We sell hands-on science kits to schools and parents under our own brand, and have them made under contract. We need a wooden four-wheel-drive car kit. A pupil builds it in a lesson or two and then drives it straight across the classroom floor. It has an electric motor and no steering or remote control. The pupil must be able to see how the motor's motion reaches all four wheels.

Schools have screwdrivers and small spanners, but no soldering irons, and teachers don't want liquid glue. Delicate sub-assemblies may arrive ready built. The car runs indoors on hard floors at 10 to 30 °C. It will be picked up, leaned on and driven into skirting boards. A teacher across the table must be able to see whether it is switched on. We sell it without cells.

| Need | Target or limit |
|---|---|
| Volume | 100,000 kits a year |
| Supply | 3 V from two AA cells, IEC LR6, up to 14.5 mm diameter and 50.5 mm long, changed without tools |
| Driven wheels | all four |
| Speed on a level floor | 1.5 to 3.5 m/s |
| Size, ready to run | at most 145 x 90 x 65 mm |
| Mass without cells | at most 80 g |
| Clearance under the car | at least 8 mm |
| Hand leaning where the cells sit | 100 N downward, no damage |
| Finger on the switch | 30 N, no damage |
| Full-speed run into a wall | still drives afterwards |
| Push needed to fit any part | at most 120 N |
| Building | screwdriver, small spanner and hands; no solder, no liquid glue |

# The design

**What the floor and the hands ask**

Two AA cells weigh 46 g. With a car of about 70 g, the loaded weight is 0.116 kg x 9.81 = 1.14 N. Driving forces are small, so the hand sets the structure. A 100 N push on the cells bends the deck between the axles and the axles outside their bearings. A wall at 2.4 m/s brings ½ x 0.116 x 2.4² = 0.33 J.

**Getting one motor to four wheels**

| Choice | Taken | Alternative | Why it loses |
|---|---|---|---|
| Motor winding | 3,600 rpm free | 12,000 rpm | to stay under 3.5 m/s on 47 mm wheels it needs 8.4:1, a 67 mm gear on a 16-tooth pinion |
| Reduction | one 3:1 spur pair | motor straight on the axle | 3,600 rpm on a 47 mm wheel is 8.9 m/s |
| Front drive | two belts | gear train | 82 mm between axles takes three idlers of about 19 mm, each on its own shaft |
| Number of belts | one each side | one | it slips at about 5.5 mN m; the front axle can be asked for 9.5 |
| Switch | hinged handle | small slide switch | its position can't be read across a table |

The cells lie side by side between the axles, and the motor sits above the rear axle. The holder and the motor's feet fill the deck from 1 to 102 mm behind the front axle. An 82 mm wheelbase with 47 mm wheels is 129 mm long, inside the 145 mm limit.

**Speed, torque and grip**

The motor is a bought 130-size, 3 V, with 0.59 mN m rated and 3.5 mN m stalled. Through 3:1 at 90% efficiency the axle gets 1.6 mN m rated and 9.5 stalled. I estimate that rolling, belts and oiled bearings need 1.1 mN m, or 2.4 dry. At 2,900 rpm the car does 2,900 / 3 / 60 x π x 0.047 = 2.4 m/s. Unloaded, the treads run at 3.0 m/s. Stalled, they push with 9.5 / 23.5 = 0.4 N, about a third of the weight, so a stuck car may spin its wheels or stall.

Each belt is 1.2 mm round rubber, 196 mm long, stretched to 2 x 82 + π x 15.5 = 212.7 mm, or 8.5%. At a modulus of 5 MPa a strand pulls 1.13 x 5 x 0.085 = 0.5 N. With friction of 0.6 over half a turn, two belts pass about 11 mN m. That is 1.5 above what the front axle can be asked for, and stretched rubber slackens; the loss must be tested, and may call for a shorter belt.

**Gears spaced by a sheet of wood**

Module 0.5 gears of 16 and 48 teeth are drawn 16.25 mm apart. That distance adds up from 4.3 mm under the deck, 3 mm of deck and 8.95 mm above it, so the sheet is bought sanded to within 0.1. Long teeth let the pair run from 15.9 to 16.5 mm. The car's weight lifts the axle 0.075 in its holes, which leaves about 16.17.

The large gear, 25.2 mm over its tips, rises through a slot in the deck. It also sets the ground clearance: 23.5 - 12.6 = 10.9 mm.

**A hand leaning on it**

With 100 N spread over the holder's 48 mm pad, the deck's largest moment is about 1,360 N mm. The 35 x 3 mm waist has a section modulus of 52.5 mm³, so it sees 26 MPa. A 2 mm sheet would see 58, too much for light plywood. A 6 mm sheet would add about 9 g and use up the mass limit.

The front axle takes 63 N, or 31 N a wheel, about 20 mm outside each bracket. That is 630 N mm on a 2 mm rod, or 800 MPa. Mild steel would stay bent, so the axles are hard-drawn spring wire.

**Hubs that a pupil can press on**

Wheels, pulleys and gears drive by grip alone. Bores of 1.93 to 1.94 mm are gauged to ±0.032, and the axle wire is held to ±0.015 before plating. Each of these hubs slides on along a 2.05 guide and grips over at most 3.5 mm, to keep the push low. Soft collars outside the brackets leave 1 mm of side play. Lips in the wheels stop on the axle's ends.

**A switch in the loop**

A U-shaped handle turns on two lugs of the cell holder. Its blade reaches through the wall between a fixed jaw and a bronze leaf that presses with 1.1 N. Lying level is on; thrown back through 118°, onto the holder's rim, is off. The outer arm must spring over a cone to open, so vibration doesn't switch the car off.

**Pieces, materials and processes**

| Pieces | Material | Process and what it asks |
|---|---|---|
| Deck | plywood | laser; flat outline, kerf compensated |
| Brackets | zinc-plated DC01, 0.8 mm | progressive die; one bend |
| Axles | nickel-plated spring steel | cut wire, chamfered |
| Wheels, pulleys | PP | moulded; two slides form the pulley's groove |
| Gear, pinion | acetal | moulded; teeth and bore pin in one mould half |
| Collars | LDPE | moulded |
| Motor cradle, cell tray | ABS | moulded with 0.6° draft; two slides for the tray's hinge |
| Cell plates | nickel-plated DC01, 0.4 mm | stamped |
| Switch terminal | phosphor bronze, 0.4 mm | stamped, leaf along the grain |
| Cell springs | spring steel, 0.5 mm | coiled, then plated and baked |
| Handle and blade | acetal and brass | handle moulded over the stamped blade |
| Pads | foam tape, 2 mm | die-cut |

Motor, belts, leads, M2 screws and nuts, the two tapping screws, the card shims and the oil are bought.

**Two red leads**

The leads run from tags under the holder's front wall, along the gear side and over the cradle to the motor. They are 1.3 mm thick. Their bare ends twist through the tags, so nothing is soldered. The deck's front window gives access to the holder's tags from below.

**Order of building**

The holder comes assembled, and the large gear is pressed on its axle against a depth stop.

1. Slide the rear brackets on the rear axle. Screw all four brackets under the deck and insert the front axle.
2. Press on each axle's two collars with a 0.5 mm shim behind both, then the pulleys. Stretch on the belts and oil the four axle holes.
3. Press the pinion on the motor, push the motor into its cradle, stick on the pad and screw the cradle down.
4. Stick down the holder, press on the wheels and twist on the leads.

A worn belt is changed by stretching the new one over the wheels.

**Check against the brief**

| Target | Verdict |
|---|---|
| Volume | processes chosen for 100,000 a year; not costed |
| Two AA cells, 3 V | met; open holder, no tools; 29.4 mm across for two cells, 54.4 from nub to plate for 50.5 and a spring |
| Four driven wheels | met: rear by gears, front by belts, all in open view |
| Drives straight | open: loose screw and axle holes let each axle skew by up to about 1.3°, since the brackets can also twist; they must be made closer, then tested |
| 1.5 to 3.5 m/s | 2.4 m/s expected, 3.0 unloaded; to be tested |
| 145 x 90 x 65 mm | met: 129 x 81 x 55 with side play and leads |
| 80 g | about 70 g estimated; to be weighed |
| 8 mm clearance | met: 10.9 mm at the gear |
| 100 N lean | deck 26 MPa, axle 800 MPa; to be tested, since plywood varies |
| 30 N on the switch | to be tested; on a corner of the bar I estimate 62 MPa in acetal that yields near 65, so the handle must be thickened where that stress peaks |
| Switch read across a table | in doubt: handle and holder are both black; the handle needs a bright colour |
| Wall | to be tested; if its wire yields at 1,500 MPa, the front axle takes up only about 0.2 of the 0.33 J, so it may bend slightly; the deck's nose must reach past the wheels, now 6.5 mm ahead of it |
| 120 N push | under 100 N estimated; each hub's tightest fit, such as a wheel's 1.908 on 2.015 plus plating, is to be worked out and tested |
| Screwdriver, small spanner and hands; no solder or liquid glue | met; two 0.5 mm card shims and a little oil come in the box; building time to be tried in class |
| 10 to 30 °C | grips, belts and wall run to be tested at both ends |

Weak spots, of which I accept only the switch without grease:

- If every part errs the same way, by about 0.3 mm, the gears bind. A card shim under the cradle's feet cures it. This stays open until bracket and cradle have height tolerances that, with the deck's 0.1, total under 0.27.
- Protection against heat and shorts is missed: the model has no fuse or thermal cut-out. A stalled motor draws 0.53 A and gets hot, and the bare tags can be shorted. The instructions warn against shorting them and ask for a stuck car to be switched off, but that isn't enough. Before release, a resettable fuse must link the two cells and a thermal cut-out must guard the motor. For the fuse, I still have to work out how to split the bridge plate, hold each half in the tray and join the fuse across them. For the cut-out, I have to find its place against the motor, its opening temperature and a way to connect it without solder in the classroom. Tests must show that the fuse carries 0.53 A and trips on a short, and that the cut-out opens before a stalled motor is too hot to touch.
- Without grease, the switch takes an estimated 9 N to open instead of 3 to 4.

design.py (build123d, millimetres) builds the pieces and their assembly, and ends with product, the parts list, where each made piece names the folder of its shop programs. Its other words: bodies: what moves as one, the first standing still; joins: how the copies of a body hold; joints: a tree, each at 0 in the pose drawn; holds_by: the pair that keeps a setting, or hand, or load; flexible: thin and springy; stops: copies that meet at the end of a range; couples: gears, screws, belts and cables; rolls: how it runs on the floor; cables: drawn only; order: each copy with the way it comes from, and how far; show: about six seconds of the product at work; set: formed after fitting; along: threaded on before the wire is fixed; bends: pressed aside as the other moves; in_place: wound, tied or threaded where it sits; carries: the load of its use; yearly: how many are made in a year; spec: the ratings, loads, sizes and flows of such a product; turn: leaves its place by turning; drives: what moves each axis; tolerances: datums, sizes and fits that matter, by piece. Part 1 of 2:

FILE: design.py
"""Four-wheel-drive car kit: plywood deck, 130 motor, spur stage, two belts, holder for two AA cells."""

import math

from build123d import *


DRAFT = 0.6  # degrees, on moulded walls
LEAN = math.tan(math.radians(DRAFT))
LEAD_IN = 0.3
BASE, HANGING = (Align.CENTER, Align.CENTER, Align.MIN), (Align.CENTER, Align.CENTER, Align.MAX)

# Running gear; x = 0 is the front axle
WHEELBASE = 82
AXLE_D, AXLE_L = 2, 80
GUIDE_BORE = 2.05  # a hub slides on along its guide and grips only beyond it, so that a hand can press it
WHEEL_FIT, PULLEY_FIT, GEAR_FIT, COLLAR_FIT = (1.94, 3.5), (1.93, 2.5), (1.94, 2.4), (1.9, 3)  # bore and length of each grip
GRIP_BAND, AXLE_BAND = 0.032, 0.015  # plus or minus, on each grip's bore and on the axle's wire before plating
AXLE_DROP = 4.3  # under the deck
WHEEL_D, WHEEL_W, RIM_DEPTH = 47, 4.5, 5.5  # the rim is solid
CROWN, RIM_EDGE_R = 0.1, 0.4
WHEEL_HUB_D, WHEEL_HUB_L = 6, 5.2
WHEEL_LIP = 0.2  # the axle's end stops on it
SPOKES, SPOKE_T, SPOKE_BEVEL = 6, 3, 0.4
SPOKE_ROOT_R, SPOKE_WAIST_R, SPOKE_WAIST_W, SPOKE_END_W = 3.8, 9, 3.3, 5.8
SPOKE_CORNER_R = 0.3
EJECTOR_D, EJECTOR_DEPTH = 2.5, 0.15  # marks in the rim's inner face, one at each spoke
SPOKE_ANGLES = {(0, -1): 5, (0, 1): 25, (WHEELBASE, -1): 20, (WHEELBASE, 1): 15}
PULLEY_D, PULLEY_W = 18, 4
PULLEY_HUB_D, PULLEY_HUB_L = 5, 5
PULLEY_RIM, PULLEY_RECESS = 1.6, 0.5
GROOVE_W, GROOVE_R, GROOVE_WRAP = 2.4, 0.65, 144
BELT_D, BELT_CIRCLE = 1.2, 15.5
COLLAR_D, COLLAR_L, SIDE_PLAY = 3.7, 3, 1

# Deck
DECK_L, DECK_W, DECK_T = 120, 50, 3  # the sheet is bought sanded to within 0.1, since it spaces the gears
DECK_FRONT = -17
NOSE_CHAMFER, TAIL_CHAMFER = 2, (2, 7)
WAIST_W, WAIST_FROM, WAIST_TO = 35, 15.5, 59.5
WAIST_STEP = 2.5
FRONT_SHOULDER, REAR_SHOULDER = 3, 6
WINDOW_L, WINDOW_W, WINDOW_X = 12, 22, -4.5
GEAR_SLOT_L, GEAR_SLOT_W, GEAR_Y = 25, 4.5, 15.5
SCREW_PITCH, SCREW_Y, SCREW_HOLE = 5, 21.4, 2.2  # clearance for M2

# Axle bracket
BRACKET_T, BRACKET_BEND_R = 0.8, 0.6
BRACKET_W, BRACKET_TOE, BRACKET_CORNER_R = 10, 2.6, 1
BRACKET_SETBACK = 4  # screws to the flange's inner face
BRACKET_SHOULDER, BRACKET_TIP_R = 3, 2.3
AXLE_HOLE, AXLE_HOLE_PITCH = 2.15, 4

# Spur stage, 3:1
MODULE, PRESSURE_ANGLE = 0.5, 20
PINION_TEETH, GEAR_TEETH = 16, 48
SHIFT = 0.2  # added on the pinion, taken off the gear
PINION_DEPTHS, GEAR_DEPTHS = (1.1, 1.6), (1.4, 1.45)  # addendum and dedendum in modules; the teeth run with centres from 15.9 to 16.5
TOOTH_THINNING, CENTRE_PLAY = 0.04, 0.25
PINION_W, PINION_Y = 6, 13.5
GEAR_W = 2
GEAR_HUB_D, GEAR_HUB_L, GEAR_HUB_FILLET = 5, 5, 0.6

# 130-size motor; its front face is z = 0 and its tags point to +y
MOTOR_D, MOTOR_FLATS, MOTOR_L = 20, 15, 25
CAN_L, CAN_T, CAN_EDGE_R = 22, 0.5, 0.9
NOSE_D, NOSE_H = 6.1, 1.6
CAP_BOSS_D, CAP_BOSS_H, CAP_DISH_D, CAP_DISH = 10, 2.3, 7, 0.6
CAP_BEARING_D = 3.6
CAN_TAB_W, CAN_TAB_L = 2.5, 1  # on each flat; they hold the cap
SHAFT_OUT, SHAFT_BACK, SHAFT_BORE = 9.5, 28, 2.04
BUSH_D, BUSH_L = 4.4, 2
CAP_WALL, CAP_SPIGOT = 1, 1.5
MAGNET_BORE, MAGNET_H, MAGNET_L = 13.6, 11, 12
STACK_D, STACK_L, STACK_Z = 13, 8, -9.5
POLES, POLE_W, SHOE_T, POLE_GAP, CORE_D = 3, 2, 0.9, 1.6, 4.4
COIL_FROM, COIL_TO, COIL_T = 2.3, 4.8, 1.6
COMMUTATOR_D, COMMUTATOR_L, COMMUTATOR_Z, COMMUTATOR_SLIT = 3.6, 5, -23.8, 0.3
END_FLOAT = 0.2
BRUSH_T, BRUSH_W, BRUSH_Z = 0.25, 1.8, -22.9
MOTOR_TAG_ROOT, MOTOR_TAG_TIP = (4.7, 8), (7.2, 12.5)
MOTOR_TAG_EYE, MOTOR_TAG_HOLE = (6.5, 11.2), 0.9

# Motor cradle
CRADLE_L, CRADLE_W, CRADLE_H, CRADLE_Y = 24, 27, 19, -4.5
POCKET_W, LIP_T, LIP_GAP = 20.4, 2, 10.6
POCKET_LEAD_IN = 0.5
CRUSH_RIB_R, CRUSH_RIB_TAPER, CRUSH = 0.8, 2.5, 0.04  # four tapered ribs centre and grip the can
ROOF_BAR, ROOF_GAP = 7.7, 4.8
FEET_L, FOOT_T = 40, 2.5
FOOT_HOLES = [(-16, -7), (16, 7)]  # spare
BOSS_D, BOSS_H, BOSSES = 5, 7.5, [(-14, 2), (14, 2)]
FOOT_PILOT, FOOT_CLEARANCE = 1.7, 2.6  # for ST2.2
PEG_D, PEG_L, PEG_HOLE, PEGS = 2.5, 2.5, 2.7, [(-16, 9), (16, -8)]  # they locate the cradle on the deck

# Double-sided foam tape, drawn at its free thickness
PAD_T, PAD_CORNER_R = 2, 1
TRAY_PAD, MOTOR_PAD = (48, 24), (12, 18)

# Cell tray; two bays for IEC LR6 (AA), 14.5 x 50.5 at most
TRAY_L, TRAY_W, TRAY_H, TRAY_X = 58.5, 31.5, 15, 30.7
TRAY_WALL, TRAY_FLOOR = 1, 1.2
FRONT_EXTRA = 0.4  # on the outside of the wall that carries the switch
CELL_D, BAY_Y = 14.5, 7.3
FLOOR_HOLE, FLOOR_HOLE_PITCH = 1.6, 10
TAG_SLOT_L, TAG_SLOT_W, TAG_NOTCH_H = 2, 5.5, 1
RIB_OUT, RIB_W, RIB_H = 1.5, 2.2, 9  # corner ribs that hold the plates
PLATE_RIBS = [(-5.2, -3.3, 3.3), (0.5, 3.7, RIB_H)]  # from, to and height; they hold the front plates' inner edges
PARTITION_Y = (-0.6, 1)  # it backs the inner lug and parts the two poles up to the rim
KEEL_L, KEEL_H = 10, 4.5  # its foot between the cells
STUD_D, STUD_L, STUD_HOLE, STUD_HEAD_D = 1.5, 2.7, 1.7, 2.7  # heat-staked under the switch terminal
STUD_BACK, STUD_YS = 1.8, (-BAY_Y, -4.3)
PLATE_GRIP = 0.08  # the slots taper to this much under the plates' thickness

# Contacts; drawn with x across the tray, y up from its underside and z toward the cells
PLATE_T, PLATE_CORNER_R, PLATE_FILLET = 0.4, 1, 0.3
PLATE_TOP, PLATE_OUTER, PLATE_INNER = 14.7, 13.8, 2.8
PLUS_FOOT_INNER = 4.4  # the plus plate's foot reaches in past its nub
BARB, BARB_L, BARB_Z = 0.15, 0.8, 1.7  # they bite into the ends of the tray's slots
NUB_D, NUB_H = 2, 1.2
SEAT_BORE, SEAT_H = 5.15, 0.9  # collar inside the spring's first coil
TAG_W, TAG_HOLE, TAG_REACH, TAG_BEND_R = 3.6, 2, 4.6, 0.8
SPRING_WIRE, SPRING_D, SPRING_PITCH, SPRING_TURNS = 0.5, 6, 2.4, 4
SPRING_END_PITCH, SPRING_END_TURNS = 0.6, 1

# Knife switch, drawn about its pivot
HANDLE_W, HANDLE_L, HANDLE_T, HANDLE_BAR, HANDLE_Y = 18, 10, 1.5, 3, 5.2
HANDLE_CORNER_R, HANDLE_FILLET = 2, 1
HANDLE_POST_D, HANDLE_POST_H = 2.6, 2
PIVOT_OUT, PIVOT_Z, ARM_TOP, BAR_DROP = 3, 10.5, 0.5, 2
TRUNNION_D, TRUNNION_L, EYE_D = 2, 1.5, 2.2
TRUNNION_BEVEL = (1.5, 1.3)  # across and along the outer one, which it leads over its lug
HEEL_H, HEEL_FRONT, HEEL_BACK, HEEL_KNEE = 5, 1.2, 2.75, (0.9, -3.1)
STOP_H = 1.6  # pads on the wall, on which the heels land
LUG_T, LUG_R, LUG_H = 1.7, 2.3, 5.5
LUG_GAPS, LUG_CHINS = (0.1, 0.25), (1.4, LUG_H)  # inner and outer lug: play to its arm, and depth at its front
DETENT_AT, DETENT_RISE, DETENT_SLOPE, DETENT_CREST = (-0.4, -4.6), 0.75, 30, 0.15  # cone on the outer lug that the heel climbs
BLADE_T, BLADE_H, BLADE_DROP, BLADE_NECK, BLADE_Y = 1, 2, 1.1, 1.4, -2.7
BLADE_FROM, BLADE_TO, BLADE_SLOT_GAP = 1.1, 6, 0.3
JAW_OUT, JAW_Z, JAW_BEND_R = 2.5, (5, 11), 0.3  # the fixed jaw, a flange of the plus plate
LEAF_W, LEAF_PLAY, LEAF_PRELOAD, LEAF_BEND_R = 2, 0.25, 0.5, 0.8  # the sprung jaw, a leaf of the switch terminal
LEAF_KNEE_Z, LEAF_NOSE_Z, LEAF_RAMP, LEAF_LIP = 6.3, 9.7, 18, 1.2

# Leads; their bare strands are twisted through the tags
LEAD_D, STRAND_D = 1.3, 0.5

# Places that follow from the sizes
AXLE_Z = WHEEL_D / 2
DECK_Z = AXLE_Z + AXLE_DROP
DECK_TOP = DECK_Z + DECK_T
RATIO = GEAR_TEETH / PINION_TEETH
MOTOR_Z = AXLE_Z + MODULE * (PINION_TEETH + GEAR_TEETH) / 2 + CENTRE_PLAY
MOTOR_Y = CRADLE_Y + CRADLE_W / 2
POCKET_H = MOTOR_Z + MOTOR_FLATS / 2 - DECK_TOP  # the cradle's roof squeezes the motor's pad by 27%
COLLAR_Y = SCREW_Y - BRACKET_SETBACK + BRACKET_T + SIDE_PLAY / 2
WHEEL_Y = AXLE_L / 2 + WHEEL_LIP - WHEEL_HUB_L
PULLEY_Y = WHEEL_Y - PULLEY_HUB_L / 2  # its hub butts on the wheel
TRAY_Z = DECK_TOP + PAD_T
CELL_Z = TRAY_FLOOR + CELL_D / 2
WALL_FOOT = TRAY_L / 2 - TRAY_WALL - TRAY_H * LEAN  # the end walls' inner faces at the underside
WALL = WALL_FOOT + TRAY_FLOOR * LEAN  # and where they meet the floor
PIVOT_X = -TRAY_L / 2 - FRONT_EXTRA - PIVOT_OUT
RIM_RISE = TRAY_H - PIVOT_Z
HANDLE_LIFT = round(math.degrees(math.atan2(RIM_RISE, -PIVOT_OUT) - math.asin(ARM_TOP / math.hypot(RIM_RISE, PIVOT_OUT))), 1)  # past upright, until it lies on the tray's rim
LUG_FACES = [HANDLE_Y + side * (HANDLE_W / 2 - HANDLE_BAR - gap) for side, gap in zip((-1, 1), LUG_GAPS)]
BLADE_SWEEP = math.hypot(BLADE_TO - BLADE_H / 2, BLADE_DROP) + BLADE_H / 2
BLADE_SLOT_W = BLADE_T + 2 * BLADE_SLOT_GAP
BLADE_SLOT_Z = (PIVOT_Z - math.sqrt(BLADE_SWEEP**2 - PIVOT_OUT**2) - BLADE_SLOT_GAP, PIVOT_Z - BLADE_DROP + BLADE_H / 2 + BLADE_SLOT_GAP)
JAW_Y = BLADE_Y - BLADE_T / 2
JAW_ROOT = JAW_Y - PLATE_T - JAW_BEND_R  # where its bend begins
LEAF_NOSE_Y = BLADE_Y + BLADE_T / 2 - LEAF_PRELOAD
LEAF_SLOPE = math.tan(math.radians(LEAF_RAMP))
LEAF_Y = LEAF_NOSE_Y + PLATE_T / 2 + (LEAF_NOSE_Z - LEAF_KNEE_Z) * LEAF_SLOPE  # the middle of its upright stem
LEAF_ROOT = LEAF_Y - PLATE_T / 2 - LEAF_BEND_R  # where its first bend begins
CORNERS = [(x, side) for x in (0, WHEELBASE) for side in (-1, 1)]
SCREWS = [(x + end * SCREW_PITCH / 2, side * SCREW_Y) for x, side in CORNERS for end in (-1, 1)]
CRADLE_SCREWS = [(WHEELBASE + x, CRADLE_Y + y) for x, y in BOSSES]
CRADLE_PEGS = [(WHEELBASE + x, CRADLE_Y + y) for x, y in PEGS]


def polar(radius, degrees):
    return radius * math.cos(math.radians(degrees)), radius * math.sin(math.radians(degrees))


def rounded_outline(corners):
    """A face from corners (x, y) or (x, y, radius)."""
    with BuildSketch(mode=Mode.PRIVATE) as outline:
        with BuildLine():
            Polyline(*[corner[:2] for corner in corners], close=True)
        make_face()
        for x, y, radius in (corner for corner in corners if len(corner) == 3):
            fillet(outline.vertices().sort_by_distance((x, y, 0))[0], radius)
    return outline.sketch


def press_bore(length, bore, grip, lip=0):
    """A hub's bore up from z = 0: lead-in, guide, grip and, where the shaft ends inside, a lip that stops it."""
    r, guide, end = bore / 2, GUIDE_BORE / 2, length - lip
    mouth = [(guide, LEAD_IN), (guide, end - grip - LEAD_IN), (r, end - grip)] if grip < end else [(r, LEAD_IN)]
    shaft_end = AXLE_D / 2 - LEAD_IN
    seat = [(r, end - r + shaft_end), (shaft_end, end), (shaft_end, length)] if lip else [(r, length)]
    with BuildPart(mode=Mode.PRIVATE) as room:
        with BuildSketch(Plane.XZ):
            Polygon((0, 0), (mouth[0][0] + LEAD_IN, 0), *mouth, *seat, (0, length), align=None)
        revolve(axis=Axis.Z)
    return room.part


# ---------------------------------------------------------------- chassis

def deck_outline():
    edge, waist, tail = DECK_W / 2, WAIST_W / 2, DECK_FRONT + DECK_L
    front_step, rear_step = WAIST_FROM - WAIST_STEP, WAIST_TO + WAIST_STEP
    half = [(DECK_FRONT, edge - NOSE_CHAMFER), (DECK_FRONT + NOSE_CHAMFER, edge),
            (front_step - FRONT_SHOULDER, edge), (front_step, edge - FRONT_SHOULDER), (front_step, waist + WAIST_STEP), (WAIST_FROM, waist),
            (WAIST_TO, waist), (rear_step, waist + WAIST_STEP), (rear_step, edge - WAIST_STEP), (rear_step + REAR_SHOULDER, edge),
            (tail - TAIL_CHAMFER[0], edge), (tail, edge - TAIL_CHAMFER[1])]
    return [(x, -y) for x, y in half] + half[::-1]


def make_deck():
    with BuildPart() as deck:
        with BuildSketch():
            Polygon(*deck_outline(), align=None)
            with Locations((WINDOW_X, 0)):
                Rectangle(WINDOW_L, WINDOW_W, mode=Mode.SUBTRACT)
            with Locations((WHEELBASE, GEAR_Y)):
                Rectangle(GEAR_SLOT_L, GEAR_SLOT_W, mode=Mode.SUBTRACT)
            with Locations(*SCREWS):
                Circle(SCREW_HOLE / 2, mode=Mode.SUBTRACT)
            with Locations(*CRADLE_SCREWS):
                Circle(FOOT_CLEARANCE / 2, mode=Mode.SUBTRACT)
            with Locations(*CRADLE_PEGS):
                Circle(PEG_HOLE / 2, mode=Mode.SUBTRACT)
        extrude(amount=DECK_T)
    return deck.part


def bracket_taper():
    """Where the flange's slanted edge runs into its round tip: (half width, depth)."""
    tip = AXLE_DROP + AXLE_HOLE_PITCH
    across, up = BRACKET_W / 2, tip - BRACKET_SHOULDER
    angle = math.degrees(math.atan2(up, across) - math.acos(BRACKET_TIP_R / math.hypot(across, up)))
    x, rise = polar(BRACKET_TIP_R, angle)
    return x, tip - rise


def make_axle_bracket():
    """The foot lies under z = 0 with its screws on y = 0; the flange hangs inboard of them."""
    half, bend = BRACKET_W / 2, BRACKET_BEND_R + BRACKET_T
    heel = bend - BRACKET_SETBACK
    taper_x, taper_depth = bracket_taper()
    with BuildPart() as bracket:
        with BuildSketch():  # foot
            add(rounded_outline([(-half, heel), (half, heel), (half, BRACKET_TOE, BRACKET_CORNER_R), (-half, BRACKET_TOE, BRACKET_CORNER_R)]))
            with GridLocations(SCREW_PITCH, 0, 2, 1):
                Circle(SCREW_HOLE / 2, mode=Mode.SUBTRACT)
        extrude(amount=-BRACKET_T)
        with BuildSketch(Plane.XZ.offset(-heel)):  # bend
            with Locations((0, -BRACKET_T / 2)):
                Rectangle(BRACKET_W, BRACKET_T)
        revolve(axis=Axis((0, heel, -bend), (1, 0, 0)), revolution_arc=90)
        with BuildSketch(Plane.XZ.offset(BRACKET_SETBACK)):  # flange
            with BuildLine():
                Polyline((-taper_x, -taper_depth), (-half, -BRACKET_SHOULDER), (-half, -bend), (half, -bend), (half, -BRACKET_SHOULDER), (taper_x, -taper_depth))
                RadiusArc((taper_x, -taper_depth), (-taper_x, -taper_depth), BRACKET_TIP_R)
            make_face()
            with Locations((0, -AXLE_DROP), (0, -AXLE_DROP - AXLE_HOLE_PITCH)):
                Circle(AXLE_HOLE / 2, mode=Mode.SUBTRACT)
        extrude(amount=-BRACKET_T)
    return bracket.part


def foam_pad(length, width):
    with BuildPart() as pad:
        with BuildSketch():
            RectangleRounded(length, width, PAD_CORNER_R)
        extrude(amount=PAD_T)
    return pad.part


def make_tray_pad():
    return foam_pad(*TRAY_PAD)


def make_motor_pad():
    return foam_pad(*MOTOR_PAD)


def cradle_block():
    """The cradle's outside, before it is hollowed."""
    with BuildPart(mode=Mode.PRIVATE) as block:
        with BuildSketch():
            Rectangle(CRADLE_L + 2 * CRADLE_H * LEAN, CRADLE_W + 2 * CRADLE_H * LEAN)
        extrude(amount=CRADLE_H, taper=DRAFT)
        with BuildSketch():
            Rectangle(FEET_L, CRADLE_W + 2 * CRADLE_H * LEAN)
        extrude(amount=FOOT_T, taper=DRAFT)
        with Locations(*BOSSES):
            Cone(BOSS_D / 2 + BOSS_H * LEAN, BOSS_D / 2, BOSS_H, align=BASE)
    return block.part


def make_motor_cradle():
    roof_t, lips = CRADLE_H - POCKET_H, LIP_T - CRADLE_W / 2
    bars = [CRADLE_W / 2 + roof_t * LEAN - ROOF_BAR / 2, CRADLE_W / 2 - ROOF_GAP - 1.5 * ROOF_BAR]
    mouth_w, mouth_y = POCKET_W + 2 * POCKET_H * LEAN, lips - POCKET_H * LEAN
    axis_h, taper = MOTOR_Z - DECK_TOP, math.tan(math.radians(CRUSH_RIB_TAPER))
    with BuildPart() as cradle:
        add(cradle_block())
        with BuildSketch():  # motor pocket, open toward the pinion, and the gap for the rear boss
            with Locations((0, mouth_y)):
                Rectangle(mouth_w, 2 * CRADLE_W, align=(Align.CENTER, Align.MIN))
            Rectangle(LIP_GAP + 2 * CRADLE_H * LEAN, 2 * CRADLE_W)
        extrude(amount=CRADLE_H, taper=DRAFT, mode=Mode.SUBTRACT)
        with BuildSketch():  # the pocket's lead-in
            with Locations((0, mouth_y - POCKET_LEAD_IN)):
                Rectangle(mouth_w + 2 * POCKET_LEAD_IN, 2 * CRADLE_W, align=(Align.CENTER, Align.MIN))
        extrude(amount=2 * POCKET_LEAD_IN, taper=45, mode=Mode.SUBTRACT)
        with BuildSketch(Plane.XY.offset(POCKET_H)):  # two roof bars
            with Locations(*[(0, y) for y in bars]):
                Rectangle((CRADLE_L + POCKET_W) / 2, ROOF_BAR)
        extrude(amount=roof_t, taper=DRAFT)
        with Locations(*[(side * (MOTOR_D / 2 - CRUSH + CRUSH_RIB_R), y, FOOT_T) for side in (-1, 1) for y in bars]):  # crush ribs
            Cone(CRUSH_RIB_R - (axis_h - FOOT_T) * taper, CRUSH_RIB_R + (POCKET_H - axis_h) * taper, POCKET_H - FOOT_T, align=BASE)
        with BuildSketch():
            with Locations(*FOOT_HOLES, *BOSSES):
                Circle(FOOT_PILOT / 2)
        extrude(amount=BOSS_H, mode=Mode.SUBTRACT)
        with Locations(*BOSSES):
            Cone(FOOT_PILOT / 2 + LEAD_IN, FOOT_PILOT / 2, LEAD_IN, align=BASE, mode=Mode.SUBTRACT)
        with BuildSketch():
            with Locations(*PEGS):
                Circle(PEG_D / 2)
        extrude(amount=-PEG_L)
        chamfer(cradle.edges().group_by(Axis.Z)[0], POCKET_LEAD_IN)
    return cradle.part


# ---------------------------------------------------------------- running gear

def make_axle():
    with BuildPart() as axle:
        Cylinder(AXLE_D / 2, AXLE_L)
        chamfer(axle.edges().filter_by(GeomType.CIRCLE), LEAD_IN)
    return axle.part


def collar_bore():
    return press_bore(COLLAR_L, *COLLAR_FIT)


def make_collar():
    with BuildPart() as collar:
        Cylinder(COLLAR_D / 2, COLLAR_L, align=BASE)
        add(collar_bore(), mode=Mode.SUBTRACT)
    return collar.part


def wheel_bore():
    return press_bore(WHEEL_HUB_L, *WHEEL_FIT, WHEEL_LIP)


def make_wheel():
    """The inner face is z = 0; the tread is crowned at the level of the spokes' outer face."""
    outer, inner = WHEEL_D / 2, WHEEL_D / 2 - RIM_DEPTH
    gap = 180 / SPOKES  # from a spoke's middle to a window's
    end = math.degrees(math.asin(SPOKE_END_W / 2 / inner))
    waist = math.degrees(math.asin(SPOKE_WAIST_W / 2 / SPOKE_WAIST_R))
    with BuildSketch() as window:
        with BuildLine():
            ThreePointArc(polar(SPOKE_ROOT_R, gap), polar(SPOKE_WAIST_R, waist), polar(inner, end))
            CenterArc((0, 0), inner, end, 2 * (gap - end))
            ThreePointArc(polar(inner, 2 * gap - end), polar(SPOKE_WAIST_R, 2 * gap - waist), polar(SPOKE_ROOT_R, gap))
        make_face()
        fillet(window.vertices(), SPOKE_CORNER_R)
    with BuildPart() as wheel:
        with BuildSketch(Plane.XZ):
            add(rounded_outline([(0, 0), (outer - CROWN, 0, RIM_EDGE_R), (outer, SPOKE_T), (outer - CROWN, WHEEL_W, RIM_EDGE_R),
                                 (inner + CROWN, WHEEL_W, SPOKE_CORNER_R), (inner + CROWN / 2, SPOKE_T), (WHEEL_HUB_D / 2, SPOKE_T),
                                 (WHEEL_HUB_D / 2 - CROWN / 2, WHEEL_HUB_L, SPOKE_CORNER_R), (0, WHEEL_HUB_L)]))
        revolve(axis=Axis.Z)
        with BuildSketch():
            with PolarLocations(0, SPOKES):
                add(window.sketch)
        extrude(amount=SPOKE_T, mode=Mode.SUBTRACT)
        chamfer([edge for rim in wheel.faces().sort_by(Axis.Z)[0].inner_wires() for edge in rim.edges()], SPOKE_BEVEL)
        with PolarLocations((outer + inner) / 2, SPOKES):
            Cylinder(EJECTOR_D / 2, EJECTOR_DEPTH, align=BASE, mode=Mode.SUBTRACT)
        add(wheel_bore(), mode=Mode.SUBTRACT)
    return wheel.part


def pulley_bore():
    return Pos(0, 0, -PULLEY_HUB_L / 2) * press_bore(PULLEY_HUB_L, *PULLEY_FIT)


def make_pulley():
    rim, face, hub = PULLEY_D / 2, PULLEY_W / 2, PULLEY_HUB_D / 2
    web, floor = face - PULLEY_RECESS, (BELT_CIRCLE - BELT_D) / 2
    half = [(0, PULLEY_HUB_L / 2), (hub, PULLEY_HUB_L / 2), (hub, web), (rim - PULLEY_RIM - PULLEY_RECESS, web), (rim - PULLEY_RIM, face), (rim, face), (rim, GROOVE_W / 2)]
    with BuildPart() as pulley:
        with BuildSketch(Plane.XZ):
            with BuildLine():
                Polyline(*half[::-1], *[(r, -z) for r, z in half])
                seat = CenterArc((floor + GROOVE_R, 0), GROOVE_R, 180 - GROOVE_WRAP / 2, GROOVE_WRAP)
                Line(seat @ 0, (rim, GROOVE_W / 2))
                Line(seat @ 1, (rim, -GROOVE_W / 2))
            make_face()
        revolve(axis=Axis.Z)
        add(pulley_bore(), mode=Mode.SUBTRACT)
    return pulley.part


def make_belt():
    with BuildPart() as belt:
        with BuildSketch(mode=Mode.PRIVATE) as run:
            SlotCenterToCenter(WHEELBASE, BELT_CIRCLE)
        with BuildSketch(Plane.YZ):
            with Locations((BELT_CIRCLE / 2, 0)):
                Circle(BELT_D / 2)
        sweep(path=run.wire())
    return belt.part


def gear_outline(teeth, shift, addendum, dedendum):
    """Involute teeth, the first one on +x."""
    pressure = math.radians(PRESSURE_ANGLE)
    pitch = MODULE * teeth / 2
    base, tip, root = pitch * math.cos(pressure), pitch + MODULE * (addendum + shift), pitch - MODULE * (dedendum - shift)
    thickness = MODULE * (math.pi / 2 + 2 * shift * math.tan(pressure)) - TOOTH_THINNING

    def half_angle(radius):
        roll = math.acos(min(base / radius, 1))
        return math.degrees(thickness / 2 / pitch + math.tan(pressure) - pressure - math.tan(roll) + roll)

    start = max(root, base)
    flank = (start, (start + tip) / 2, tip)
    with BuildSketch(mode=Mode.PRIVATE) as outline:
        with BuildLine():
            for tooth in range(teeth):
                middle = tooth * 360 / teeth
                for side in (-1, 1):
                    ThreePointArc(*[polar(r, middle + side * half_angle(r)) for r in flank])
                    if start > root:
                        Line(*[polar(r, middle + side * half_angle(r)) for r in (root, start)])
                CenterArc((0, 0), tip, middle - half_angle(tip), 2 * half_angle(tip))
                CenterArc((0, 0), root, middle + half_angle(root), 360 / teeth - 2 * half_angle(root))
        make_face()
    return outline.sketch


def gear_bore():
    return press_bore(GEAR_HUB_L, *GEAR_FIT)


def make_spur_gear():
    """The axle enters at the hub's end, z = 0."""
    with BuildPart() as gear:
        extrude(Pos(0, 0, GEAR_HUB_L) * gear_outline(GEAR_TEETH, -SHIFT, *GEAR_DEPTHS), GEAR_W, dir=(0, 0, -1))
        Cylinder(GEAR_HUB_D / 2, GEAR_HUB_L, align=BASE)
        fillet(gear.faces().filter_by(Plane.XY).sort_by(Axis.Z)[1].inner_wires()[0].edges(), GEAR_HUB_FILLET)
        add(gear_bore(), mode=Mode.SUBTRACT)
    return gear.part


def pinion_bore():
    return press_bore(PINION_W, *GEAR_FIT, lip=PINION_Y + PINION_W - MOTOR_Y - SHAFT_OUT)


def make_pinion():
    with BuildPart() as pinion:
        extrude(gear_outline(PINION_TEETH, SHIFT, *PINION_DEPTHS), PINION_W, dir=(0, 0, 1))
        add(pinion_bore(), mode=Mode.SUBTRACT)
    return pinion.part


# ---------------------------------------------------------------- cell holder and switch

def tray_room():
    """The inside of the tray, before ribs and partition."""
    with BuildPart(mode=Mode.PRIVATE) as room:
        with BuildSketch(Plane.XY.offset(TRAY_H)):
            Rectangle(TRAY_L - 2 * TRAY_WALL, TRAY_W - 2 * TRAY_WALL)
        extrude(amount=TRAY_FLOOR - TRAY_H, taper=DRAFT)
    return room.part


def lug_back(side):
    """The drafted face that a lug turns to the other one."""
    return Plane((PIVOT_X, LUG_FACES[side > 0] - side * LUG_T, PIVOT_Z), (1, 0, 0), (0, side, LEAN))


def hinge_lug(side):
    """The inner (-1) or outer (1) lug inside the handle's U, with the stop on which that arm's heel lands"""
    face, chin, root = LUG_FACES[side > 0], LUG_CHINS[side > 0], PIVOT_OUT + TRAY_WALL / 2
    stop_x, stop_w = HEEL_BACK - HEEL_H * LEAN, HANDLE_BAR if side > 0 else face - BLADE_Y - BLADE_SLOT_W / 2
    on_face = Plane((PIVOT_X, face, PIVOT_Z), (1, 0, 0), (0, -1, 0))
    outline = on_face * rounded_outline([(root, LUG_R), (-LUG_R, LUG_R, LUG_R), (-LUG_R, -chin, LUG_R), (root, -LUG_H)])
    with BuildPart(mode=Mode.PRIVATE) as lug:
        if side > 0:  # the detent, cut to the lug's outline
            height = LUG_GAPS[1] + DETENT_RISE
            with Locations(on_face * Pos(*DETENT_AT, -height)):
                Cone(DETENT_CREST, DETENT_CREST + height / math.tan(math.radians(DETENT_SLOPE)), height, align=BASE)
            extrude(outline, height, dir=(0, 1, 0), mode=Mode.INTERSECT)
        extrude(outline, 2 * LUG_T, dir=(0, -side, 0))
        split(bisect_by=lug_back(side))
        with BuildSketch(on_face):
            with Locations((stop_x, -HEEL_H)):
                Rectangle(root - stop_x, STOP_H, align=(Align.MIN, Align.MIN))
        extrude(amount=stop_w, dir=(0, side, 0))
        with Locations(on_face):
            Cylinder(EYE_D / 2, 4 * LUG_T, mode=Mode.SUBTRACT)
    return lug.part


def make_cell_tray(staked=True):
    side = TRAY_W / 2 - TRAY_WALL
    ribs = [(end, *sorted((way * (side - RIB_W), way * (side + TRAY_WALL / 2))), RIB_H) for end in (-1, 1) for way in (-1, 1)] + [(-1, *rib) for rib in PLATE_RIBS]
    seats = [(1, -PLATE_OUTER, PLATE_OUTER), (-1, -PLATE_OUTER, -PLUS_FOOT_INNER), (-1, PLATE_INNER, PLATE_OUTER)]
    back = -WALL - TRAY_WALL / 2
    with BuildPart() as tray:
        with BuildSketch(Plane.XY.offset(TRAY_H)):
            with Locations((-FRONT_EXTRA / 2, 0)):
                Rectangle(TRAY_L + FRONT_EXTRA, TRAY_W)
        extrude(amount=-TRAY_H, taper=DRAFT)
        add(tray_room(), mode=Mode.SUBTRACT)
        for end, start, stop, height in ribs:
            with BuildSketch(Plane.XY.offset(TRAY_FLOOR)):
                with Locations((end * (WALL + (TRAY_WALL / 2 - RIB_OUT) / 2), (start + stop) / 2)):
                    Rectangle(RIB_OUT + TRAY_WALL / 2, stop - start)
            extrude(amount=height, taper=DRAFT)
        with BuildPart(mode=Mode.SUBTRACT):  # slots that wedge the plates against the leaning end walls
            for end, start, stop in seats:
                with Locations((end * (WALL - PLATE_T + PLATE_GRIP + TRAY_WALL / 2), (start + stop) / 2, TRAY_FLOOR)):
                    Box(TRAY_WALL, stop - start - PLATE_GRIP, RIB_H, align=BASE)
            add(tray_room(), mode=Mode.INTERSECT)
        with BuildPart():  # partition; its sloping top leads a cell past the switch's jaws
            with BuildSketch(Plane.XY.offset(TRAY_FLOOR)):
                with Locations((back, PARTITION_Y[0])):
                    Rectangle(KEEL_L + TRAY_WALL, PARTITION_Y[1] - PARTITION_Y[0], align=(Align.MIN, Align.MIN))
            extrude(amount=TRAY_H - TRAY_FLOOR, taper=DRAFT)
            with BuildSketch(Plane.XZ):
                add(rounded_outline([(back, TRAY_FLOOR), (KEEL_L - WALL, TRAY_FLOOR), (JAW_OUT - WALL, KEEL_H, TRAY_WALL), (JAW_OUT - WALL - TRAY_H * LEAN, JAW_Z[1]),
                                     (TRAY_WALL - WALL, TRAY_H), (back, TRAY_H)]))
            extrude(amount=BAY_Y, both=True, mode=Mode.INTERSECT)
        with BuildSketch():  # tag slots and fixing holes
            with Locations(*[(end * (WALL - TAG_SLOT_L / 2), way * BAY_Y) for end, way in ((1, -1), (1, 1), (-1, 1))]):
                Rectangle(TAG_SLOT_L, TAG_SLOT_W)
            with GridLocations(FLOOR_HOLE_PITCH, 0, 2, 1):
                Circle(FLOOR_HOLE / 2)
            with Locations((-WALL, LEAF_NOSE_Y - LEAF_PLAY)):  # way for the switch terminal's leaf
                Rectangle(LEAF_W + 2 * LEAF_PLAY, PARTITION_Y[0] - LEAF_NOSE_Y, align=(Align.MIN, Align.MIN))
        extrude(amount=TRAY_FLOOR, mode=Mode.SUBTRACT)
        with Locations((-WALL_FOOT - 2 * TRAY_WALL, -BAY_Y), (-WALL_FOOT, BAY_Y)):  # notches over the tags
            Box(3 * TRAY_WALL, TAG_SLOT_W, TAG_NOTCH_H, align=BASE, mode=Mode.SUBTRACT)
        with Locations(*[(STUD_BACK - WALL_FOOT, y, 0) for y in STUD_YS]):  # studs, as staked or as moulded
            Cylinder(STUD_D / 2, PLATE_T if staked else STUD_L, align=HANGING)
            if staked:
                with Locations((0, 0, -PLATE_T)):
                    Cylinder(STUD_HEAD_D / 2, (STUD_L - PLATE_T) * (STUD_D / STUD_HEAD_D) ** 2, align=HANGING)
        add([hinge_lug(-1), hinge_lug(1)])
        with Locations((-WALL_FOOT - 1.5 * TRAY_WALL, BLADE_Y, BLADE_SLOT_Z[0])):  # way for the blade
            Box(3 * TRAY_WALL, BLADE_SLOT_W, BLADE_SLOT_Z[1] - BLADE_SLOT_Z[0], align=BASE, mode=Mode.SUBTRACT)
    return tray.part


TAG_FLAT = TAG_REACH - TAG_BEND_R + math.pi / 2 * (TAG_BEND_R + PLATE_T / 2)  # from where the minus tag's bend begins to its hole, unbent


def barbed_foot(left, right, *between):
    """A plate's lower edge, from the barb on its left side round to the barb on its right."""
    def side(x, way):
        return [(x, TRAY_FLOOR, PLATE_FILLET), (x, BARB_Z), (x + way * BARB, BARB_Z + BARB_L), (x, BARB_Z + BARB_L)]

    return [*side(left, -1)[::-1], *between, *side(right, 1)]


def bridge_plate_outline():
    return [*barbed_foot(-PLATE_OUTER, PLATE_OUTER), (PLATE_OUTER, PLATE_TOP, PLATE_CORNER_R), (-PLATE_OUTER, PLATE_TOP, PLATE_CORNER_R)]


def minus_plate_outline(*tag_end):
    left, right = BAY_Y - TAG_W / 2, BAY_Y + TAG_W / 2
    tag = [(left, TRAY_FLOOR, PLATE_FILLET), *(tag_end or [(left, TAG_BEND_R), (right, TAG_BEND_R)]), (right, TRAY_FLOOR, PLATE_FILLET)]
    return [*barbed_foot(PLATE_INNER, PLATE_OUTER, *tag), (PLATE_OUTER, PLATE_TOP, PLATE_CORNER_R), (PLATE_INNER, PLATE_TOP, PLATE_CORNER_R)]


def jaw_outline(start):
    """The fixed jaw beyond its bend, which ends at x = start; its sloping top leads a cell past it."""
    end = start + JAW_OUT - PLATE_T - JAW_BEND_R
    return [(start, JAW_Z[0]), (end, JAW_Z[0], PLATE_CORNER_R), (end, JAW_Z[1], PLATE_CORNER_R), (start, PLATE_TOP)]


def plus_plate_outline(*jaw):
    return [*barbed_foot(-PLATE_OUTER, -PLUS_FOOT_INNER), (-PLUS_FOOT_INNER, JAW_Z[0], PLATE_FILLET), *(jaw or [(JAW_ROOT, JAW_Z[0]), (JAW_ROOT, PLATE_TOP)]),
            (-PLATE_OUTER, PLATE_TOP, PLATE_CORNER_R)]


def contact_plate(outline, nub_x=None, seat_x=None):
    """A stamped contact with its nub and spring collar, where it has them."""
    with BuildPart(mode=Mode.PRIVATE) as plate:
        extrude(rounded_outline(outline), PLATE_T, dir=(0, 0, 1))
        if nub_x:  # embossed plus contact
            with Locations((nub_x, CELL_Z, PLATE_T)):
                Cone(NUB_D / 2 + NUB_H, NUB_D / 2, NUB_H, align=BASE)
            with Locations((nub_x, CELL_Z, 0)):
                Cone(NUB_D / 2 + NUB_H, NUB_D / 2, NUB_H, align=BASE, mode=Mode.SUBTRACT)
        if seat_x:  # drawn collar for the spring
            with Locations((seat_x, CELL_Z, 0)):
                Cylinder((SEAT_BORE + PLATE_T) / 2, PLATE_T + SEAT_H, align=BASE)
                Cylinder(SEAT_BORE / 2, PLATE_T + SEAT_H, align=BASE, mode=Mode.SUBTRACT)
    return plate.part


def make_bridge_plate():
    """Joins the two cells at the rear wall."""
    return contact_plate(bridge_plate_outline(), nub_x=-BAY_Y, seat_x=BAY_Y)


def make_plus_plate():
    bent = PLATE_T + JAW_BEND_R
    with BuildPart() as plate:
        add(contact_plate(plus_plate_outline(), nub_x=-BAY_Y))
        with BuildSketch(Plane.YZ.offset(JAW_ROOT)):  # bend
            with Locations((JAW_Z[0], 0)):
                Rectangle(PLATE_TOP - JAW_Z[0], PLATE_T, align=(Align.MIN, Align.MIN))
        revolve(axis=Axis((JAW_ROOT, 0, bent), (0, -1, 0)), revolution_arc=90)
        extrude(Plane((JAW_Y, 0, 0), (0, 0, 1), (-1, 0, 0)) * rounded_outline(jaw_outline(bent)), PLATE_T, dir=(-1, 0, 0))
    return plate.part


def make_minus_plate(bent=True):
    """Its tag is bent forward under the wall once the plate is in."""
    run = TAG_REACH - TAG_BEND_R if bent else TAG_FLAT
    with BuildPart() as plate:
        add(contact_plate(minus_plate_outline(), seat_x=BAY_Y))
        if bent:
            with BuildSketch(Plane.XZ.offset(-TAG_BEND_R)):
                with Locations((BAY_Y, PLATE_T / 2)):
                    Rectangle(TAG_W, PLATE_T)
            revolve(axis=Axis((0, TAG_BEND_R, -TAG_BEND_R), (1, 0, 0)), revolution_arc=90)
        with BuildSketch(Plane((BAY_Y, 0, -TAG_BEND_R), (1, 0, 0), (0, -1, 0)) if bent else Plane((BAY_Y, TAG_BEND_R, 0))):
            Rectangle(TAG_W, run, align=(Align.CENTER, Align.MAX))
            with Locations((0, -run)):
                Circle(TAG_W / 2)
                Circle(TAG_HOLE / 2, mode=Mode.SUBTRACT)
        extrude(amount=PLATE_T)
    return plate.part


def switch_terminal_outline(leaf_end):
    """Tag, base and the leaf up to x = leaf_end, with x across the tray and y forward of its front wall's inner face."""
    left, right, tip = -BAY_Y - TAG_W / 2, -BAY_Y + TAG_W / 2, TAG_REACH + TAG_W / 2
    front, leaf_back, back = -LEAF_PLAY, -LEAF_PLAY - LEAF_W, LEAF_PLAY - 2 * STUD_BACK
    shoulder = STUD_YS[1] + STUD_BACK - 2 * LEAF_PLAY
    return [(left, back, PLATE_CORNER_R), (shoulder, back, PLATE_FILLET), (shoulder, leaf_back, PLATE_FILLET), (leaf_end, leaf_back), (leaf_end, front),
            (right, front, PLATE_FILLET), (right, tip, TAG_W / 2 - 0.01), (left, tip, TAG_W / 2 - 0.01)]


SWITCH_TERMINAL_HOLES = [(-BAY_Y, TAG_REACH, TAG_HOLE), *[(y, -STUD_BACK, STUD_HOLE) for y in STUD_YS]]


def leaf_path():
    """The middle of the leaf's thickness: out of the base, up its stem, along its ramp to the nose, and back at the lip."""
    nose = LEAF_NOSE_Y + PLATE_T / 2
    with BuildLine(Plane.XZ.offset(LEAF_PLAY + LEAF_W / 2), mode=Mode.PRIVATE) as run:
        FilletPolyline((LEAF_ROOT - LEAF_PLAY, -PLATE_T / 2), (LEAF_Y, -PLATE_T / 2), (LEAF_Y, LEAF_KNEE_Z), (nose, LEAF_NOSE_Z),
                       (nose + LEAF_LIP * LEAF_SLOPE, LEAF_NOSE_Z + LEAF_LIP), radius=LEAF_BEND_R + PLATE_T / 2)
    return run.wire()


def make_switch_terminal():
    """It lies under the tray's floor. Its leaf, drawn unloaded, presses the blade's face on the fixed jaw with 1.1 N."""
    path = leaf_path()
    with BuildPart() as terminal:
        with BuildSketch():
            add(rounded_outline(switch_terminal_outline(LEAF_ROOT - LEAF_PLAY)))
            for x, y, diameter in SWITCH_TERMINAL_HOLES:
                with Locations((x, y)):
                    Circle(diameter / 2, mode=Mode.SUBTRACT)
        extrude(amount=PLATE_T, dir=(0, 0, -1))
        with BuildSketch(Plane(path @ 0, (0, 1, 0), (1, 0, 0))):
            Rectangle(LEAF_W, PLATE_T)
        sweep(path=path)
    return terminal.part


SPRING_COILS = [(SPRING_END_TURNS, SPRING_END_PITCH), (SPRING_TURNS, SPRING_PITCH), (SPRING_END_TURNS / 2, SPRING_END_PITCH)]


def make_cell_spring():
    """At its free length: the holder is sold empty, and a cell presses it to 4 or 5, with 4 to 5 N."""
    with BuildPart() as spring:
        with BuildLine() as wire:
            z, angle = SPRING_WIRE / 2, 0
            for turns, pitch in SPRING_COILS:
                add(Edge.make_helix(pitch, turns * pitch, SPRING_D / 2, (0, 0, z)).rotate(Axis.Z, angle))
                z, angle = z + turns * pitch, angle + 360 * turns
            path = wire.wire()
        with BuildSketch(Plane(path @ 0, z_dir=path % 0)):
            Circle(SPRING_WIRE / 2)
        sweep(path=path, is_frenet=True)
    return spring.part


def blade_outline():
    """Its dovetailed tang is moulded into the handle's inner heel; its tail reaches through the tray's wall and rises between the jaws."""
    def edge(side, tip_r):
        neck, z = side * BLADE_NECK / 2 - BLADE_DROP, side * BLADE_H / 2 - BLADE_DROP
        return [(BLADE_FROM, z, PLATE_FILLET), (HEEL_BACK - BLADE_T / 2, neck, PLATE_FILLET), (HEEL_BACK, z), (BLADE_TO, z, tip_r)]

    return edge(-1, BLADE_H / 2) + edge(1, BLADE_T / 2)[::-1]


def make_switch_blade():
    with BuildPart() as blade:
        with BuildSketch(Plane.XZ):
            add(rounded_outline(blade_outline()))
        extrude(amount=BLADE_T / 2, both=True)
    return blade.part


def make_switch_handle():
    """The U is the detent's spring: its outer heel spreads it by 0.6, with 6 N, to climb over the cone on the outer lug."""
    outer, inner, nose = HANDLE_W / 2, HANDLE_W / 2 - HANDLE_BAR, PIVOT_OUT - HANDLE_L
    bar, under, arm = nose + HANDLE_BAR, ARM_TOP - HANDLE_T, (outer + inner) / 2
    half = [(nose, outer, HANDLE_CORNER_R), (HEEL_BACK, outer), (HEEL_BACK, inner), (bar, inner, HANDLE_FILLET)]
    outline = rounded_outline([*[(x, -y, *radius) for x, y, *radius in half], *half[::-1]])
    with BuildPart() as handle:
        extrude(outline, ARM_TOP, dir=(0, 0, 1))  # the U
        extrude(outline, HEEL_H, dir=(0, 0, -1), taper=DRAFT)
        with BuildSketch(Plane.XZ):  # the underside deepens toward a heel under each arm
            add(rounded_outline([(nose, under), (bar, -BAR_DROP), (*HEEL_KNEE, HANDLE_FILLET), (HEEL_FRONT, -HEEL_H), (nose, -HEEL_H)]))
        extrude(amount=outer, both=True, mode=Mode.SUBTRACT)
        with Locations((0, -arm, ARM_TOP), (0, arm, ARM_TOP)):
            Cylinder(HANDLE_POST_D / 2, HANDLE_POST_H, align=BASE)  # posts
        with BuildSketch():  # trunnions
            tip, r = inner - TRUNNION_L, TRUNNION_D / 2
            Polygon((0, tip), (r - LEAD_IN, tip), (r, tip + LEAD_IN), (r, arm), (0, arm), align=None)
            mirror(about=Plane.XZ)
        revolve(axis=Axis.Y)
        with BuildSketch():
            Polygon((r - TRUNNION_BEVEL[0], tip), (r, tip), (r, tip + TRUNNION_BEVEL[1]), align=None)
        extrude(amount=r, both=True, mode=Mode.SUBTRACT)
        with Locations((0, BLADE_Y - HANDLE_Y, 0)):
            add(make_switch_blade(), mode=Mode.SUBTRACT)
    return handle.part


# ---------------------------------------------------------------- the bought motor

def motor_section(inset=0):
    with BuildSketch(mode=Mode.PRIVATE) as section:
        Circle(MOTOR_D / 2 - inset)
        Rectangle(MOTOR_D, MOTOR_FLATS - 2 * inset, mode=Mode.INTERSECT)
    return section.sketch


def can_tabs():
    with BuildPart(mode=Mode.PRIVATE) as tabs:
        with BuildSketch(Plane.XY.offset(-CAN_L)):
            with GridLocations(0, MOTOR_FLATS - CAN_T, 1, 2):
                Rectangle(CAN_TAB_W, CAN_T)
        extrude(amount=-CAN_TAB_L)
    return tabs.part


def make_motor_can():
    with BuildPart() as can:
        extrude(motor_section(), -CAN_L)
        fillet(can.faces().sort_by(Axis.Z)[-1].edges(), CAN_EDGE_R)
        Cylinder(NOSE_D / 2, NOSE_H, align=BASE)
        fillet(can.faces().sort_by(Axis.Z)[-1].edges(), CAN_T)
        extrude(Pos(0, 0, -CAN_T) * motor_section(CAN_T), -CAN_L, mode=Mode.SUBTRACT)
        Cylinder(BUSH_D / 2, 2 * NOSE_H, mode=Mode.SUBTRACT)
        add(can_tabs())
    return can.part


def make_motor_bush():
    with BuildPart() as bush:
        with BuildSketch(Plane.XY.offset(-CAN_T)):
            Circle(BUSH_D / 2)
            Circle(SHAFT_BORE / 2, mode=Mode.SUBTRACT)
        extrude(amount=BUSH_L)
    return bush.part


def make_motor_magnet():
    with BuildPart() as magnet:
        with BuildSketch(Plane.XY.offset(STACK_Z)):
            Circle(MOTOR_D / 2 - CAN_T)
            Circle(MAGNET_BORE / 2, mode=Mode.SUBTRACT)
            Rectangle(MOTOR_D, MAGNET_H, align=(Align.MIN, Align.CENTER), mode=Mode.INTERSECT)
        extrude(amount=MAGNET_L / 2, both=True)
    return magnet.part


def make_motor_brush():
    """A leaf that lies on the commutator and ends outside as the tag."""
    touch = COMMUTATOR_D / 2
    run = [(touch, -touch), (touch, touch), (MOTOR_TAG_ROOT[0], MOTOR_FLATS / 2 - 2 * CAP_WALL), MOTOR_TAG_ROOT, MOTOR_TAG_TIP]
    with BuildPart() as brush:
        with BuildSketch():
            Polygon(*[(x + BRUSH_T, y) for x, y in run], *run[::-1], align=None)
        extrude(amount=BRUSH_W / 2, both=True)
        with Locations((*MOTOR_TAG_EYE, 0)):
            Cylinder(MOTOR_TAG_HOLE / 2, BRUSH_W, rotation=(0, 90, 0), mode=Mode.SUBTRACT)
    return brush.part


def make_motor_end_cap():
    with BuildPart() as cap:
        extrude(Pos(0, 0, -CAN_L) * motor_section(), CAN_L - MOTOR_L)
        extrude(Pos(0, 0, -CAN_L) * motor_section(CAN_T), CAP_SPIGOT)
        extrude(Pos(0, 0, CAP_WALL - MOTOR_L) * motor_section(CAN_T + CAP_WALL), MOTOR_L, mode=Mode.SUBTRACT)
        with Locations((0, 0, -MOTOR_L - CAP_BOSS_H)):
            Cylinder(CAP_BOSS_D / 2, CAP_BOSS_H, align=BASE)
            fillet(cap.faces().sort_by(Axis.Z)[0].edges(), CAP_DISH)
            Cylinder(CAP_DISH_D / 2, CAP_DISH, align=BASE, mode=Mode.SUBTRACT)
            Cylinder(CAP_BEARING_D / 2, CAP_DISH, align=BASE)
            Cylinder(SHAFT_BORE / 2, MOTOR_L, align=BASE, mode=Mode.SUBTRACT)
        add(can_tabs(), mode=Mode.SUBTRACT)
        with Locations(Location((0, 0, BRUSH_Z)), Location((0, 0, BRUSH_Z), (0, 180, 0))):
            add(make_motor_brush(), mode=Mode.SUBTRACT)
    return cap.part


def make_motor_rotor():
    """Shaft and three-pole stack."""
    with BuildPart() as rotor:
        with Locations((0, 0, -SHAFT_BACK)):
            Cylinder(AXLE_D / 2, SHAFT_BACK + SHAFT_OUT, align=BASE)
        chamfer(rotor.edges().filter_by(GeomType.CIRCLE), LEAD_IN)
        with BuildSketch(Plane.XY.offset(STACK_Z)):
            Circle(STACK_D / 2)
            Circle(STACK_D / 2 - SHOE_T, mode=Mode.SUBTRACT)
            with PolarLocations(STACK_D / 2, POLES, 180 / POLES):
                Rectangle(4 * SHOE_T, POLE_GAP, mode=Mode.SUBTRACT)
            with PolarLocations(0, POLES):
                Rectangle((STACK_D - SHOE_T) / 2, POLE_W, align=(Align.MIN, Align.CENTER))
            Circle(CORE_D / 2)
        extrude(amount=STACK_L / 2, both=True)
        for start, end in ((STACK_Z, -CAN_T - END_FLOAT), (STACK_Z, COMMUTATOR_Z + COMMUTATOR_L)):  # thrust spacers
            with Locations((0, 0, (start + end) / 2)):
                Cylinder(COMMUTATOR_D / 2, abs(end - start))
    return rotor.part


def make_motor_coil():
    with BuildPart() as coil:
        with BuildSketch(Plane((COIL_FROM, 0, STACK_Z), (0, 1, 0), (1, 0, 0))):
            RectangleRounded(POLE_W + 2 * COIL_T, STACK_L + 2 * COIL_T, COIL_T)
            Rectangle(POLE_W, STACK_L, mode=Mode.SUBTRACT)
        extrude(amount=COIL_TO - COIL_FROM)
    return coil.part


def make_motor_commutator():
    with BuildPart() as commutator:
        with BuildSketch(Plane.XY.offset(COMMUTATOR_Z)):
            Circle(COMMUTATOR_D / 2)
            Circle(AXLE_D / 2, mode=Mode.SUBTRACT)
            with PolarLocations(COMMUTATOR_D / 2, POLES, 90):
                Rectangle(2 * COMMUTATOR_SLIT, COMMUTATOR_SLIT, mode=Mode.SUBTRACT)
        extrude(amount=COMMUTATOR_L)
    return commutator.part

# ---------------------------------------------------------------- standard parts

def pan_screw(d, length, head_d, head_h, tip_d, tip_l):
    """A pan head with a cross recess; the shank points to -z."""
    with BuildPart() as screw:
        with BuildSketch(Plane.XZ):
            add(rounded_outline([(0, -length), (tip_d / 2, -length), (d / 2, tip_l - length), (d / 2, 0), (head_d / 2, 0), (head_d / 2, head_h, 0.6 * head_h), (0, head_h)]))
        revolve(axis=Axis.Z)
        with BuildSketch(Plane.XY.offset(head_h)):
            Rectangle(d, d / 4)
            Rectangle(d / 4, d)
        extrude(amount=-0.6 * head_h, mode=Mode.SUBTRACT)
    return screw.part


def make_screw():
    return pan_screw(2, 10, 4, 1.6, 1.5, 0.25)  # ISO 7045 M2 x 10


def make_cradle_screw():
    return pan_screw(2.2, 9.5, 4.2, 1.8, 0.4, 1.75)  # ST2.2 x 9.5


def make_nut():
    flats, height, thread, edge = 4, 1.6, 2, 0.25  # ISO 4032 M2
    with BuildPart() as nut:
        with BuildSketch():
            RegularPolygon(flats / 2, 6, major_radius=False)
        extrude(amount=height)
        with BuildSketch(Plane.XZ):
            Polygon((thread / 2, 0), (flats / 2, 0), (flats / 2 + 2 * edge, edge), (flats / 2 + 2 * edge, height - edge), (flats / 2, height), (thread / 2, height), align=None)
        revolve(axis=Axis.Z, mode=Mode.INTERSECT)
    return nut.part


# ---------------------------------------------------------------- assembly

def across(x, y, z, side=1, angle=0):
    """A place whose z points to one side of the car and whose y points up."""
    return Plane((x, y, z), (-side, 0, 0), (0, side, 0)).location * Rot(0, 0, angle)


def end_wall(end):
    """A place on the inner face of the tray's front (-1) or rear (1) wall."""
    return Plane((TRAY_X + end * WALL_FOOT, 0, TRAY_Z), (0, -end, 0), (-end, 0, LEAN)).location


PIVOT = (TRAY_X + PIVOT_X, HANDLE_Y, TRAY_Z + PIVOT_Z)
MOTOR_AT = (WHEELBASE, MOTOR_Y, MOTOR_Z)

if __name__ == "__main__":
    bracket, screw, nut, cradle_screw = make_axle_bracket(), make_screw(), make_nut(), make_cradle_screw()
    axle, collar, pulley, wheel, belt = make_axle(), make_collar(), make_pulley(), make_wheel(), make_belt()
    spring, magnet, brush, coil = make_cell_spring(), make_motor_magnet(), make_motor_brush(), make_motor_coil()
    motor = across(*MOTOR_AT)
    assembly = Compound(children=[
        Location((0, 0, DECK_Z)) * make_deck(),  # Deck-1
        *[Location((x, side * SCREW_Y, DECK_Z), (0, 0, 90 - 90 * side)) * bracket for x, side in CORNERS],  # Axle bracket
        *[Location((x, y, DECK_Z - BRACKET_T), (180, 0, 0)) * screw for x, y in SCREWS],  # Screw
        *[Location((x, y, DECK_TOP)) * nut for x, y in SCREWS],  # Nut
        *[across(x, 0, AXLE_Z) * axle for x in (0, WHEELBASE)],  # Axle
        across(WHEELBASE, GEAR_Y + GEAR_W / 2 - GEAR_HUB_L, AXLE_Z, 1, 180 / GEAR_TEETH) * make_spur_gear(),  # Spur gear-1
        *[across(x, side * COLLAR_Y, AXLE_Z, side) * collar for x, side in CORNERS],  # Collar
        *[across(x, side * PULLEY_Y, AXLE_Z, side) * pulley for x, side in CORNERS],  # Pulley
        *[across(WHEELBASE / 2, side * PULLEY_Y, AXLE_Z) * belt for side in (-1, 1)],  # Belt
        *[across(x, side * WHEEL_Y, AXLE_Z, side, -side * SPOKE_ANGLES[x, side]) * wheel for x, side in CORNERS],  # Wheel
        Location((WHEELBASE, MOTOR_Y - CAN_L / 2, DECK_TOP)) * make_motor_pad(),  # Motor pad-1
        motor * make_motor_can(),  # Motor can-1
        motor * make_motor_bush(),  # Motor bush-1
        *[motor * Rot(0, 0, angle) * magnet for angle in (0, 180)],  # Motor magnet
        motor * make_motor_end_cap(),  # Motor end cap-1
        *[motor * Location((0, 0, BRUSH_Z), (0, angle, 0)) * brush for angle in (0, 180)],  # Motor brush
        motor * make_motor_rotor(),  # Motor rotor-1
        *[motor * Rot(0, 0, pole * 360 / POLES) * coil for pole in range(POLES)],  # Motor coil
        motor * make_motor_commutator(),  # Motor commutator-1
        across(WHEELBASE, PINION_Y, MOTOR_Z) * make_pinion(),  # Pinion-1
        Location((WHEELBASE, CRADLE_Y, DECK_TOP)) * make_motor_cradle(),  # Motor cradle-1
        *[Location((x, y, DECK_Z), (180, 0, 0)) * cradle_screw for x, y in CRADLE_SCREWS],  # Cradle screw
        Location((TRAY_X, 0, DECK_TOP)) * make_tray_pad(),  # Tray pad-1
        Location((TRAY_X, 0, TRAY_Z)) * make_cell_tray(),  # Cell tray-1
        end_wall(1) * make_bridge_plate(),  # Bridge plate-1
        end_wall(-1) * make_minus_plate(),  # Minus plate-1
        end_wall(-1) * make_plus_plate(),  # Plus plate-1
        Location((TRAY_X - WALL_FOOT, 0, TRAY_Z), (0, 0, 90)) * make_switch_terminal(),  # Switch terminal-1
        *[end_wall(end) * Location((BAY_Y, CELL_Z, PLATE_T)) * spring for end in (-1, 1)],  # Cell spring
        Location(PIVOT) * make_switch_handle(),  # Switch handle-1
        Location((PIVOT[0], BLADE_Y, PIVOT[2])) * make_switch_blade(),  # Switch blade-1
    ])

MOTOR = "130-size toy motor with top tags, 3 V, 3600 rpm, 0.53 A stalled"
MOTOR_RATED, MOTOR_STALL, MOTOR_RPM, GEAR_EFFICIENCY = 0.00059, 0.0035, 2900, 0.9  # N m, N m, at rated load: 2.4 m/s at the treads
MOTOR_FIXED = ["Motor can-1", "Motor bush-1", "Motor magnet-1", "Motor magnet-2", "Motor end cap-1", "Motor brush-1", "Motor brush-2"]
MOTOR_TURNING = ["Motor rotor-1", "Motor coil-1", "Motor coil-2", "Motor coil-3", "Motor commutator-1"]
UP, DOWN = [0, 0, 1], [0, 0, -1]


def copies(name, *numbers):
    return [f"{name}-{n}" for n in numbers]


def hubs(*numbers):
    return [copy for name in ("Collar", "Pulley", "Wheel") for copy in copies(name, *numbers)]


def from_both_sides(name, travel):
    return [{"put": copies(name, *numbers), "from": [0, side, 0], "travel": travel} for side, numbers in ((-1, (1, 3)), (1, (2, 4)))]


def gauged(diameter, z, band):
    """The tolerance of a round face about a piece's z axis."""
    return {"features": [{"at": [diameter / 2, 0, z], "size": [-band, band]}]}


def over_deck(*points):
    return [(x, y, DECK_TOP + height) for x, y, height in points]


def cable(d, finish, points):
    """A cable on the chassis; at each point it heads from the point before to the one after."""
    ways = [Vector(b) - Vector(a) for a, b in zip([points[0], *points], [*points[1:], points[-1]])]
    return {"d": d, "finish": finish, "through": [["chassis", list(point), list(way.normalized())] for point, way in zip(points, ways)]}


TAG_X, TAG_Z = TRAY_X - WALL_FOOT - TAG_REACH, TRAY_Z - PLATE_T / 2
TAG_RIM = (TAG_HOLE + STRAND_D) / 2
EYE_X, EYE_Y, EYE_Z = MOTOR_TAG_EYE[0], MOTOR_Y + BRUSH_Z, MOTOR_Z + MOTOR_TAG_EYE[1]
PLUS_LEAD = over_deck((3.5, -10, 0.9), (5, -14, 0.9), (2, -17.3, 1.3), (-3, -17.5, 2.5), (-7, -15, 4), (-10, -10, 5.7), (-10.3, -4, 7.4), (-8.9, 3, 8.2), (-7.4, 12, 8),
                      (-5.2, 17.2, 8.3), (1.5, 20.3, 11), (7, 21.7, 13.2), (12, 23.2, 14.4), (22, 24.3, 15.6), (38, 25.3, 15.4), (50, 24, 16.2), (60.5, 16.7, 18.6), (64.3, 10.4, 20.4),
                      (68.3, 1.5, 21.4), (73, -9.5, 21.4))
